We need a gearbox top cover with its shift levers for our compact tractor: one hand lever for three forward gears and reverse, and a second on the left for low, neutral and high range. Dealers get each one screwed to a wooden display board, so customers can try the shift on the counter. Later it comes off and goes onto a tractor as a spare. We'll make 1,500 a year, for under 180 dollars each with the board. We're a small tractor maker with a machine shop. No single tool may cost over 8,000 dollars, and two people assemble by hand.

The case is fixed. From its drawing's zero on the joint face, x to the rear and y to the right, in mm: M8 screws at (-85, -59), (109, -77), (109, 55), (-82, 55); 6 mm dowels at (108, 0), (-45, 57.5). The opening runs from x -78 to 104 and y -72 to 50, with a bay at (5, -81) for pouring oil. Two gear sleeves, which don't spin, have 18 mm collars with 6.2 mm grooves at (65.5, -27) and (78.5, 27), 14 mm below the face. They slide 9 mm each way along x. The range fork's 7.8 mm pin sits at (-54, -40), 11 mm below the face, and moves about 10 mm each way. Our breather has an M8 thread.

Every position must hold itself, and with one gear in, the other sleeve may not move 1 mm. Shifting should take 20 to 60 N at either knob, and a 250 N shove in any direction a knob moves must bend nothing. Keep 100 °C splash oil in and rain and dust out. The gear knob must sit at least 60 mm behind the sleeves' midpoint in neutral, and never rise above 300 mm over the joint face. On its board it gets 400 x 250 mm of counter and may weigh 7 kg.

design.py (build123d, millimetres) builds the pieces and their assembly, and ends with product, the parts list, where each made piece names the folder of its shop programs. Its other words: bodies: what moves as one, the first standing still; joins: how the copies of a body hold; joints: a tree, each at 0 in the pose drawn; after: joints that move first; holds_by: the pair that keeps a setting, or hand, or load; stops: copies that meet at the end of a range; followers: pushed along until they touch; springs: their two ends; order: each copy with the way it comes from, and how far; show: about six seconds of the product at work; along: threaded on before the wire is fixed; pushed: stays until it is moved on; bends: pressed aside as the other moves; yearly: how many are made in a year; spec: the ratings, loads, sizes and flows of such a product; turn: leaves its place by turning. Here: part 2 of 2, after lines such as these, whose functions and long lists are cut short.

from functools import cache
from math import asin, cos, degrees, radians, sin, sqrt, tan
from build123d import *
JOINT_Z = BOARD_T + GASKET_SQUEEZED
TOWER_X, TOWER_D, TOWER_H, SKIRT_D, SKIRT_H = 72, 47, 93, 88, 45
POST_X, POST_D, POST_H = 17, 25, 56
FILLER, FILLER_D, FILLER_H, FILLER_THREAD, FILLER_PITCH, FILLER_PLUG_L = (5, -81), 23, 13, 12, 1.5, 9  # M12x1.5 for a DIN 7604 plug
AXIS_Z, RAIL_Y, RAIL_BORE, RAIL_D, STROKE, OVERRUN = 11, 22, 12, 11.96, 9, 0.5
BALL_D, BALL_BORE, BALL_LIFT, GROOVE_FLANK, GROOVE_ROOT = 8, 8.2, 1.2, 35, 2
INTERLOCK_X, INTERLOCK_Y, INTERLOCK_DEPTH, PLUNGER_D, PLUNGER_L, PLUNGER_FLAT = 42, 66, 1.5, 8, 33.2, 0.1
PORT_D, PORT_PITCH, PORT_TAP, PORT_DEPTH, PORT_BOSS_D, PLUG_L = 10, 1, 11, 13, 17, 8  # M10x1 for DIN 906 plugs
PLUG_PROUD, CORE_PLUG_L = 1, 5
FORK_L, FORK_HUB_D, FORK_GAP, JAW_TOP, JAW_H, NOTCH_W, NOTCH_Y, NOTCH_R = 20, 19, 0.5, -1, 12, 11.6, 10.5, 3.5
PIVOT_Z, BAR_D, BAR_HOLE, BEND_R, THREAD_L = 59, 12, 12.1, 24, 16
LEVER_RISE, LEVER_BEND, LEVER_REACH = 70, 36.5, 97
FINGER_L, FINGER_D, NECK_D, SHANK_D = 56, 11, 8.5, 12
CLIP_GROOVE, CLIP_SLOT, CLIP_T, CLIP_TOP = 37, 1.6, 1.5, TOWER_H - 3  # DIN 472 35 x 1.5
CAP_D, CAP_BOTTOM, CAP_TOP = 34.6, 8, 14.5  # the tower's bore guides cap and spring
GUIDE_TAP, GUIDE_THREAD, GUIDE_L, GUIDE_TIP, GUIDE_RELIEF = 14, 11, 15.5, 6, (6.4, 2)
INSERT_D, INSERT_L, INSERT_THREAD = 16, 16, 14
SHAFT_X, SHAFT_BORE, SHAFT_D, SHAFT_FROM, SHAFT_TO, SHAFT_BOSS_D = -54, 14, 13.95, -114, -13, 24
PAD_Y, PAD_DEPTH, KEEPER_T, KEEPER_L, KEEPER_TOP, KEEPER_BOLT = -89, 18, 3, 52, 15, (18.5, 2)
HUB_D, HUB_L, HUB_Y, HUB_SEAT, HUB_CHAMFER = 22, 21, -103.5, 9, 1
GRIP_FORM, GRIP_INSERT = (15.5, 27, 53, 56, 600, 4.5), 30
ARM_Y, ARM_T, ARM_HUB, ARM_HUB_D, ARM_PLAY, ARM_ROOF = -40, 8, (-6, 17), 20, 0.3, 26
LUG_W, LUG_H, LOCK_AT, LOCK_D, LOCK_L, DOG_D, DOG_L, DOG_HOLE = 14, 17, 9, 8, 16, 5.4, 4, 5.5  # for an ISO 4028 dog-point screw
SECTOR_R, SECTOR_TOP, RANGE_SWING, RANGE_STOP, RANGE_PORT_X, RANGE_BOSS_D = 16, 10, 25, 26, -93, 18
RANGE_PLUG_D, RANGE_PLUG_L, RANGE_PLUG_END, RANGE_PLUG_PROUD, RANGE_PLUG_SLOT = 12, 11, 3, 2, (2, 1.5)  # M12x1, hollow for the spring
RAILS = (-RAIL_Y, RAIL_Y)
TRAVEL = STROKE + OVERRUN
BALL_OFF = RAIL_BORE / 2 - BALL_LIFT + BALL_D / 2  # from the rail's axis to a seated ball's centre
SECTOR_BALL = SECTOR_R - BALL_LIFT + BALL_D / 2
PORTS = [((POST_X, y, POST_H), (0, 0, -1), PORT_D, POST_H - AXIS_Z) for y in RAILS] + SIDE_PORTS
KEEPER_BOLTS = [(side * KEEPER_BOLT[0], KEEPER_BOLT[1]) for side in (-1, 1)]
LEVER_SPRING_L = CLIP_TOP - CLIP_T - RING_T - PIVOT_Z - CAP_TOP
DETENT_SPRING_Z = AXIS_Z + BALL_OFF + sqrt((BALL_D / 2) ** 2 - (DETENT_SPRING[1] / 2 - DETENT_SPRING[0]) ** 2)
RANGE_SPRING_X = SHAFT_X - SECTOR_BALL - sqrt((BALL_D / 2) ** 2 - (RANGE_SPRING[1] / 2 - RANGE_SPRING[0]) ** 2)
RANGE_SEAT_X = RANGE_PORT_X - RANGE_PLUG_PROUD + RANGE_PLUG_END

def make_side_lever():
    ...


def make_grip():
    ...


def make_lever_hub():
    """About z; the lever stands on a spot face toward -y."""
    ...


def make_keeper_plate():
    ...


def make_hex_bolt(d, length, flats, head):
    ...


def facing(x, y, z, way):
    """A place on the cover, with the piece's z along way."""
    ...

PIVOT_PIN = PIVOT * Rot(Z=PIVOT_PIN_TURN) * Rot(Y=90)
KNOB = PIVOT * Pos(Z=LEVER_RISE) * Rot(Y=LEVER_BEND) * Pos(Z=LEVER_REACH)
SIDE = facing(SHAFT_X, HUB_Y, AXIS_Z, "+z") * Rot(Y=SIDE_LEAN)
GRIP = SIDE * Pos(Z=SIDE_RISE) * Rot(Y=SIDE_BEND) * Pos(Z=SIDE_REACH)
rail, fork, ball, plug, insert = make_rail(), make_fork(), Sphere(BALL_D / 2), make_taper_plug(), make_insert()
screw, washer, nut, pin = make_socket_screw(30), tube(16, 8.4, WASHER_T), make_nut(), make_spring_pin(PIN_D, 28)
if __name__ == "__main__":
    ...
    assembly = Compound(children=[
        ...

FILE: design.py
        facing(SHAFT_X, PAD_Y, AXIS_Z, "-y") * make_keeper_plate(),  # Keeper plate-1
        *[facing(SHAFT_X + x, PAD_Y - KEEPER_T, AXIS_Z + z, "-y") * make_hex_bolt(6, 12, 10, 4) for x, z in KEEPER_BOLTS],  # Keeper bolt
        SIDE * Rot(X=-90) * make_lever_hub(),  # Lever hub-1
        facing(SHAFT_X, HUB_Y, AXIS_Z, "+x") * pin,  # Lever pin-2
        SIDE * make_side_lever(),  # Side lever-1
        GRIP * make_grip(),  # Grip-1

        GRIP * Pos(Z=GRIP_INSERT) * insert,  # Insert-2
    ])

PAINT = "#24525f paint"


def made(name, material, finish, **more):
    return {name: {"folder": name.lower().replace(" ", "_"), "material": material, "finish": finish, **more}}


def point(x, y, z):
    return [x, y, JOINT_Z + z]


def axis(place):
    return list(Plane(place).z_dir)


def put(*copies, way=None, travel=20, **more):
    return {"put": list(copies), **({"from": way, "travel": travel} if way else {}), **more}


UP, DOWN, RIGHT, LEFT, BACK, FRONT = [0, 0, 1], [0, 0, -1], [1, 0, 0], [-1, 0, 0], [0, 1, 0], [0, -1, 0]
PINNED = {"Lever pin-1": ["Pivot ball-1", "Main lever-1"], "Lever pin-2": ["Lever hub-1", "Cross shaft-1"],
          "Fork pin-1": ["Fork-1", "Rail-1"], "Fork pin-2": ["Fork-2", "Rail-2"]}
TOWER_RINGS = {"Ball cap-1": (CAP_BOTTOM + CAP_TOP) / 2, "Lever spring-1": CAP_TOP + LEVER_SPRING_L / 2, "Spring ring-1": CAP_TOP + LEVER_SPRING_L, "Circlip-1": CLIP_TOP - PIVOT_Z}
SELECT = asin((RAIL_Y - NOTCH_Y - FINGER_D / 2 - 0.2) / FINGER_L)
THROW = asin((TRAVEL + (NOTCH_W - FINGER_D) / 2) / (FINGER_L * cos(SELECT)))
SELECT, THROW = degrees(SELECT), degrees(THROW)

product = {
    "name": "Tractor gearbox top cover with shift levers",
    "yearly": 1500,

    "pieces": {
        **made("Cover", "cast iron", PAINT, threads=[{"male": False, "d": d, "pitch": PORT_PITCH, "from": at, "to": list(Vector(at) + Vector(way) * PORT_TAP)} for at, way, d, _ in PORTS]),
        **made("Board", "plywood", "walnut"),  # plywood, oiled dark
        **made("Board plug", "beech", "beech"),
        **made("Gasket", "cork", "cork"),
        **made("Main lever", "alloy steel 42CrMo4", PAINT),
        **made("Pivot ball", "case-hardening steel 16MnCr5", "steel"),
        **made("Ball cap", "free-cutting steel 11SMnPb30", "steel"),
        **made("Lever spring", "spring steel", "blackened steel"),
        **made("Spring ring", "steel DC01", "zinc steel"),
        **made("Guide screw", "steel C45", PAINT, threads=[{"male": True, "d": 8, "pitch": 1.25, "from": [0, 0, -2], "to": [0, 0, -GUIDE_THREAD]}]),
        **made("Boot", "rubber NBR", "#35322e rubber"),
        **made("Knob", "bakelite", "black plastic"),
        **made("Rail", "steel C45", "steel"),
        **made("Fork", "alloy steel 42CrMo4", "steel"),
        **made("Interlock plunger", "bearing steel 100Cr6", "steel"),
        **made("Detent spring", "spring steel", "blackened steel"),
        **made("Cross shaft", "steel C45", PAINT),  # only its outer end is painted
        **made("Range arm", "alloy steel 42CrMo4", "steel"),
        **made("Range spring", "spring steel", "blackened steel"),

        **made("Range plug", "free-cutting steel 11SMnPb30", "zinc steel", threads=[{"male": True, "d": RANGE_PLUG_D, "pitch": PORT_PITCH, "from": [0, 0, 0], "to": [0, 0, -RANGE_PLUG_L]}]),
        **made("Keeper plate", "mild steel S235", PAINT),
        **made("Lever hub", "structural steel S355", PAINT),
        **made("Side lever", "structural steel S355", PAINT),
        **made("Grip", "bakelite", "black plastic"),
        "Corner screw": {"bought": "ISO4762 M8x30", "finish": "zinc steel"},
        "Long screw": {"bought": "ISO4762 M8x35", "finish": "zinc steel"},
        "Washer": {"bought": "ISO7089 M8", "finish": "zinc steel"},
        "Filler plug": {"bought": "hexagon screw plug DIN 7604 A M12x1.5, steel", "material": "mild steel S235", "finish": "steel", "grams": 18,
                        "threads": [{"male": True, "d": FILLER_THREAD, "pitch": FILLER_PITCH, "from": [0, 0, 0], "to": [0, 0, -FILLER_PLUG_L]}]},
        "Filler washer": {"bought": "flat sealing washer 12 x 20 x 1, soft aluminium, for M12", "material": "aluminium 1050-H14", "finish": "aluminium", "grams": 0.6},
        "Keeper bolt": {"bought": "ISO4017 M6x12", "finish": PAINT},
        "Lock screw": {"bought": "dog-point set screw ISO 4028 M8x16, 45H, hexagon socket 4", "material": "alloy steel 42CrMo4", "finish": "blackened steel", "grams": 4.6,
                       "threads": [{"male": True, "d": LOCK_D, "pitch": 1.25, "from": [0, 0, 0], "to": [0, 0, DOG_L - LOCK_L]}]},
        "Detent ball": {"bought": "BALL 8"},
        "O-ring": {"bought": "ORING 14x2.5", "material": "rubber NBR"},
        "Sealing ring": {"bought": "flat sealing ring DIN 7603 8 x 12 x 1, copper, for M8", "material": "copper, annealed", "finish": "copper", "grams": 0.5},
        "Circlip": {"bought": "bore circlip DIN 472 35 x 1.5, groove 37 x 1.6", "material": "spring steel", "finish": "blackened spring steel", "grams": 3.3},
        **{name: {"bought": f"slotted spring pin ISO 8752 {size}, heavy duty", "material": "spring steel", "finish": "oiled spring steel", "grams": grams}
           for name, size, grams in [("Lever pin", "5 x 28", 2.6), ("Fork pin", "4 x 18", 1.1)]},
        "Core plug": {"bought": "cup core plug DIN 443 12", "material": "steel DC01", "finish": "zinc steel", "grams": 2},
        "Taper plug": {"bought": "taper screw plug DIN906 M10x1, steel, hexagon socket 5", "material": "mild steel S235", "finish": "steel", "grams": 3.9,
                       "threads": [{"male": True, "d": PORT_D, "pitch": PORT_PITCH, "taper": "1:16", "from": [0, 0, 0], "to": [0, 0, -PLUG_L]}]},
        "Nut": {"bought": "ISO4032 M8", "finish": "zinc steel"},
        "Insert": {"bought": "closed knurled mould-in insert DIN 16903 M12", "material": "brass", "finish": "brass", "grams": 13,
                   "threads": [{"male": False, "d": BAR_D, "pitch": 1.75, "from": [0, 0, 0], "to": [0, 0, INSERT_THREAD]}]},
    },
    "bodies": {
        "frame": ["Cover-1"],
        "lever": ["Main lever-1", "Pivot ball-1", "Lever pin-1", "Knob-1", "Insert-1"],
        **{f"rail {n}": [f"Rail-{n}", f"Fork-{n}", f"Fork pin-{n}"] for n in (1, 2)},
        **{f"ball {n}": [f"Detent ball-{n}"] for n in (1, 2, 3)},
        "plunger": ["Interlock plunger-1"],
        "range": ["Cross shaft-1", "Range arm-1", "Lock screw-1", "Lever hub-1", "Lever pin-2", "Side lever-1", "Grip-1", "Insert-2"],
    },
    "joins": [
        ["Side lever-1", "Lever hub-1", "weld"],  # 4 mm MIG fillet all round; the bead is left off
        ["Knob-1", "Insert-1", "overmould"], ["Grip-1", "Insert-2", "overmould"],
        ["Boot-1", "Cover-1", "snap"], ["Circlip-1", "Cover-1", "snap"],
        *[[pin, part, "press"] for pin, parts in PINNED.items() for part in parts],
        *[[f"Core plug-{n}", "Cover-1", "press"] for n in (1, 2)],
        *[[f"Board plug-{n}", "Board-1", "glue"] for n in (1, 2)],
        ["Main lever-1", "Pivot ball-1", "glue"],  # retaining compound fills the socket's play; the pin carries the load
        # Thread-locker, against shaking loose
        ["Insert-1", "Main lever-1", "glue"], ["Insert-2", "Side lever-1", "glue"], ["Lock screw-1", "Range arm-1", "glue"],
        *[[screw, "Cover-1", "glue"] for screw in ("Guide screw-1", "Range plug-1", "Keeper bolt-1", "Keeper bolt-2")],
    ],
    "joints": [
        {"name": "lever", "type": "ball", "on": "frame", "moves": "lever", "at": point(TOWER_X, 0, PIVOT_Z), "axis": [0, 0, 1],
         "range": {"tilt": [-THROW, THROW], "lean": [-SELECT, SELECT], "turn": [-0.5, 0.5]},
         "holds_by": ["Ball cap-1", "Pivot ball-1"]},
        *[{"name": f"rail {n}", "type": "slide", "on": "frame", "moves": f"rail {n}", "at": point(TOWER_X, y, AXIS_Z), "axis": [1, 0, 0],
           "range": [-TRAVEL, TRAVEL], "after": {"lever.lean": SELECT if y < 0 else -SELECT}, "holds_by": [f"Detent ball-{n}", f"Rail-{n}"]} for n, y in enumerate(RAILS, 1)],
        *[{"name": f"detent {n}", "type": "slide", "on": "frame", "moves": f"ball {n}", "at": point(POST_X, y, AXIS_Z + BALL_OFF), "axis": [0, 0, 1],
           "range": [0, BALL_LIFT]} for n, y in enumerate(RAILS, 1)],
        {"name": "interlock", "type": "slide", "on": "frame", "moves": "plunger", "at": point(INTERLOCK_X, 0, AXIS_Z), "axis": [0, 1, 0], "range": [-0.9, 0.9]},
        {"name": "range", "type": "hinge", "on": "frame", "moves": "range", "at": point(SHAFT_X, ARM_Y, AXIS_Z), "axis": [0, 1, 0],
         "range": [-RANGE_STOP, RANGE_STOP], "holds_by": ["Detent ball-3", "Range arm-1"]},
        {"name": "detent 3", "type": "slide", "on": "frame", "moves": "ball 3", "at": point(SHAFT_X - SECTOR_BALL, ARM_Y, AXIS_Z), "axis": [-1, 0, 0],
         "range": [0, BALL_LIFT]},
    ],
    "stops": [
        *[{"joint": f"rail {n}", "at": end, "between": [f"Fork-{n}", "Cover-1"]} for n in (1, 2) for end in (-TRAVEL, TRAVEL)],
        *[{"joint": "range", "at": end, "between": ["Range arm-1", "Cover-1"]} for end in (-RANGE_STOP, RANGE_STOP)],
    ],
    "followers": [
        # The hand tilts the lever, and its finger drives the chosen fork; here the stroke is stated at the rail and the lever follows
        {"joint": "lever.tilt", "between": ["Pivot ball-1", "Fork-1", "Fork-2"], "pushed": True},
        {"joint": "interlock", "between": ["Interlock plunger-1", "Rail-1", "Rail-2"], "pushed": True},
        *[{"joint": f"detent {n}", "between": [f"Detent ball-{n}", cam], "toward": -1} for n, cam in enumerate(("Rail-1", "Rail-2", "Range arm-1"), 1)],
    ],
    "springs": [
        *[{"copy": f"Detent spring-{n}", "from": ["frame", point(POST_X, y, POST_H + PLUG_PROUD - PLUG_L)], "to": [f"ball {n}", point(POST_X, y, DETENT_SPRING_Z)]}
          for n, y in enumerate(RAILS, 1)],
        {"copy": "Range spring-1", "from": ["frame", point(RANGE_SEAT_X, ARM_Y, AXIS_Z)], "to": ["ball 3", point(RANGE_SPRING_X, ARM_Y, AXIS_Z)]},
    ],
    # On the tractor the gearbox case takes these loads; on its board the screws into the counter do. M8 is the breather's thread.
    "spec": {"loads": [{"on": "Knob-1", "newtons": 250, "way": RIGHT}, {"joint": "range", "newtons": 250}], "mates": [["Cover-1", "M8"]]},
    "bends": [["Boot-1", "Main lever-1"]],  # the lever carries the boot's neck aside, and the fold gives
    "order": [
        # Knob and grip are moulded round their inserts, not slid on
        {"group": "knob", "steps": [put("Insert-1"), put("Knob-1", way=axis(KNOB), travel=30)]},
        {"group": "grip", "steps": [put("Insert-2"), put("Grip-1", way=axis(GRIP), travel=50)]},
        {"group": "side lever", "steps": [put("Lever hub-1"), put("Side lever-1", way=axis(SIDE), travel=20), put("@grip", way=axis(GRIP), travel=60)]},
        {"group": "main lever", "steps": [put("Pivot ball-1"), put("Main lever-1", way=UP, travel=40), put("Lever pin-1", way=axis(PIVOT_PIN), travel=40)]},
        {"group": "cover", "steps": [
            put("Cover-1"),  # rails, plunger, detent balls, cross shaft and pivot ball go in with lithium grease
            put("Fork-1", way=DOWN, travel=40), put("Fork-2", way=DOWN, travel=60),
            put("Rail-1", way=RIGHT, travel=130),
            put("Interlock plunger-1", way=BACK, travel=90),
            put("Rail-2", way=RIGHT, travel=130, aside={"Interlock plunger-1": [0, -0.8, 0]}),
            put("Fork pin-1", "Fork pin-2", way=DOWN, travel=50),
            put("Core plug-1", "Core plug-2", way=RIGHT), put("Taper plug-3", way=BACK),
            put("Detent ball-1", "Detent ball-2", way=UP, travel=50),
            put("Detent spring-1", "Detent spring-2", way=UP, travel=50),
            put("Taper plug-1", "Taper plug-2", way=UP),
            put("Range arm-1", way=DOWN, travel=40), put("Cross shaft-1", way=FRONT, travel=90), put("Lock screw-1", way=DOWN, travel=30),
            put("Detent ball-3", way=LEFT, travel=40), put("Range spring-1", way=LEFT, travel=40), put("Range plug-1", way=LEFT),
            put("O-ring-1", way=FRONT, travel=40), put("Keeper plate-1", way=FRONT, travel=40), put("Keeper bolt-1", "Keeper bolt-2", way=FRONT, travel=40),
            put("@side lever", way=FRONT, travel=40), put("Lever pin-2", way=RIGHT, travel=40),
            put("@main lever", way=UP, travel=100),
            *[put(ring, path=[[0, 0, LEVER_RISE - middle], [140 * v for v in axis(KNOB)]]) for ring, middle in TOWER_RINGS.items()],
            {"put": ["Boot-1"], "along": "Main lever-1"},
            put("Sealing ring-1", way=FRONT), put("Guide screw-1", way=FRONT),
            put("@knob", way=axis(KNOB), travel=30),
            put("Filler washer-1", way=UP), put("Filler plug-1", way=UP)]},
        put("Board-1"),
        put("Board plug-1", "Board plug-2", way=UP),
        put("Gasket-1", way=UP), put("@cover", way=UP, travel=40),
        put(*[f"Washer-{n}" for n in (1, 2, 3, 4)], way=UP),
        put("Long screw-1", "Corner screw-1", "Corner screw-2", "Corner screw-3", way=UP, travel=40),
        put(*[f"Washer-{n}" for n in (5, 6, 7, 8)], way=DOWN), put(*[f"Nut-{n}" for n in (1, 2, 3, 4)], way=DOWN),
    ],
    "show": [{"move": {joint: to}, "seconds": seconds, "steady": True} for joint, to, seconds in [
        ("lever.lean", SELECT, 0.4), ("rail 1", -STROKE, 1), ("rail 1", 0, 1), ("lever.lean", -SELECT, 0.5), ("rail 2", STROKE, 1), ("rail 2", 0, 1),
        ("lever.lean", 0, 0.3), ("range", -RANGE_SWING, 0.4), ("range", RANGE_SWING, 0.6), ("range", 0, 0.4)]],
}
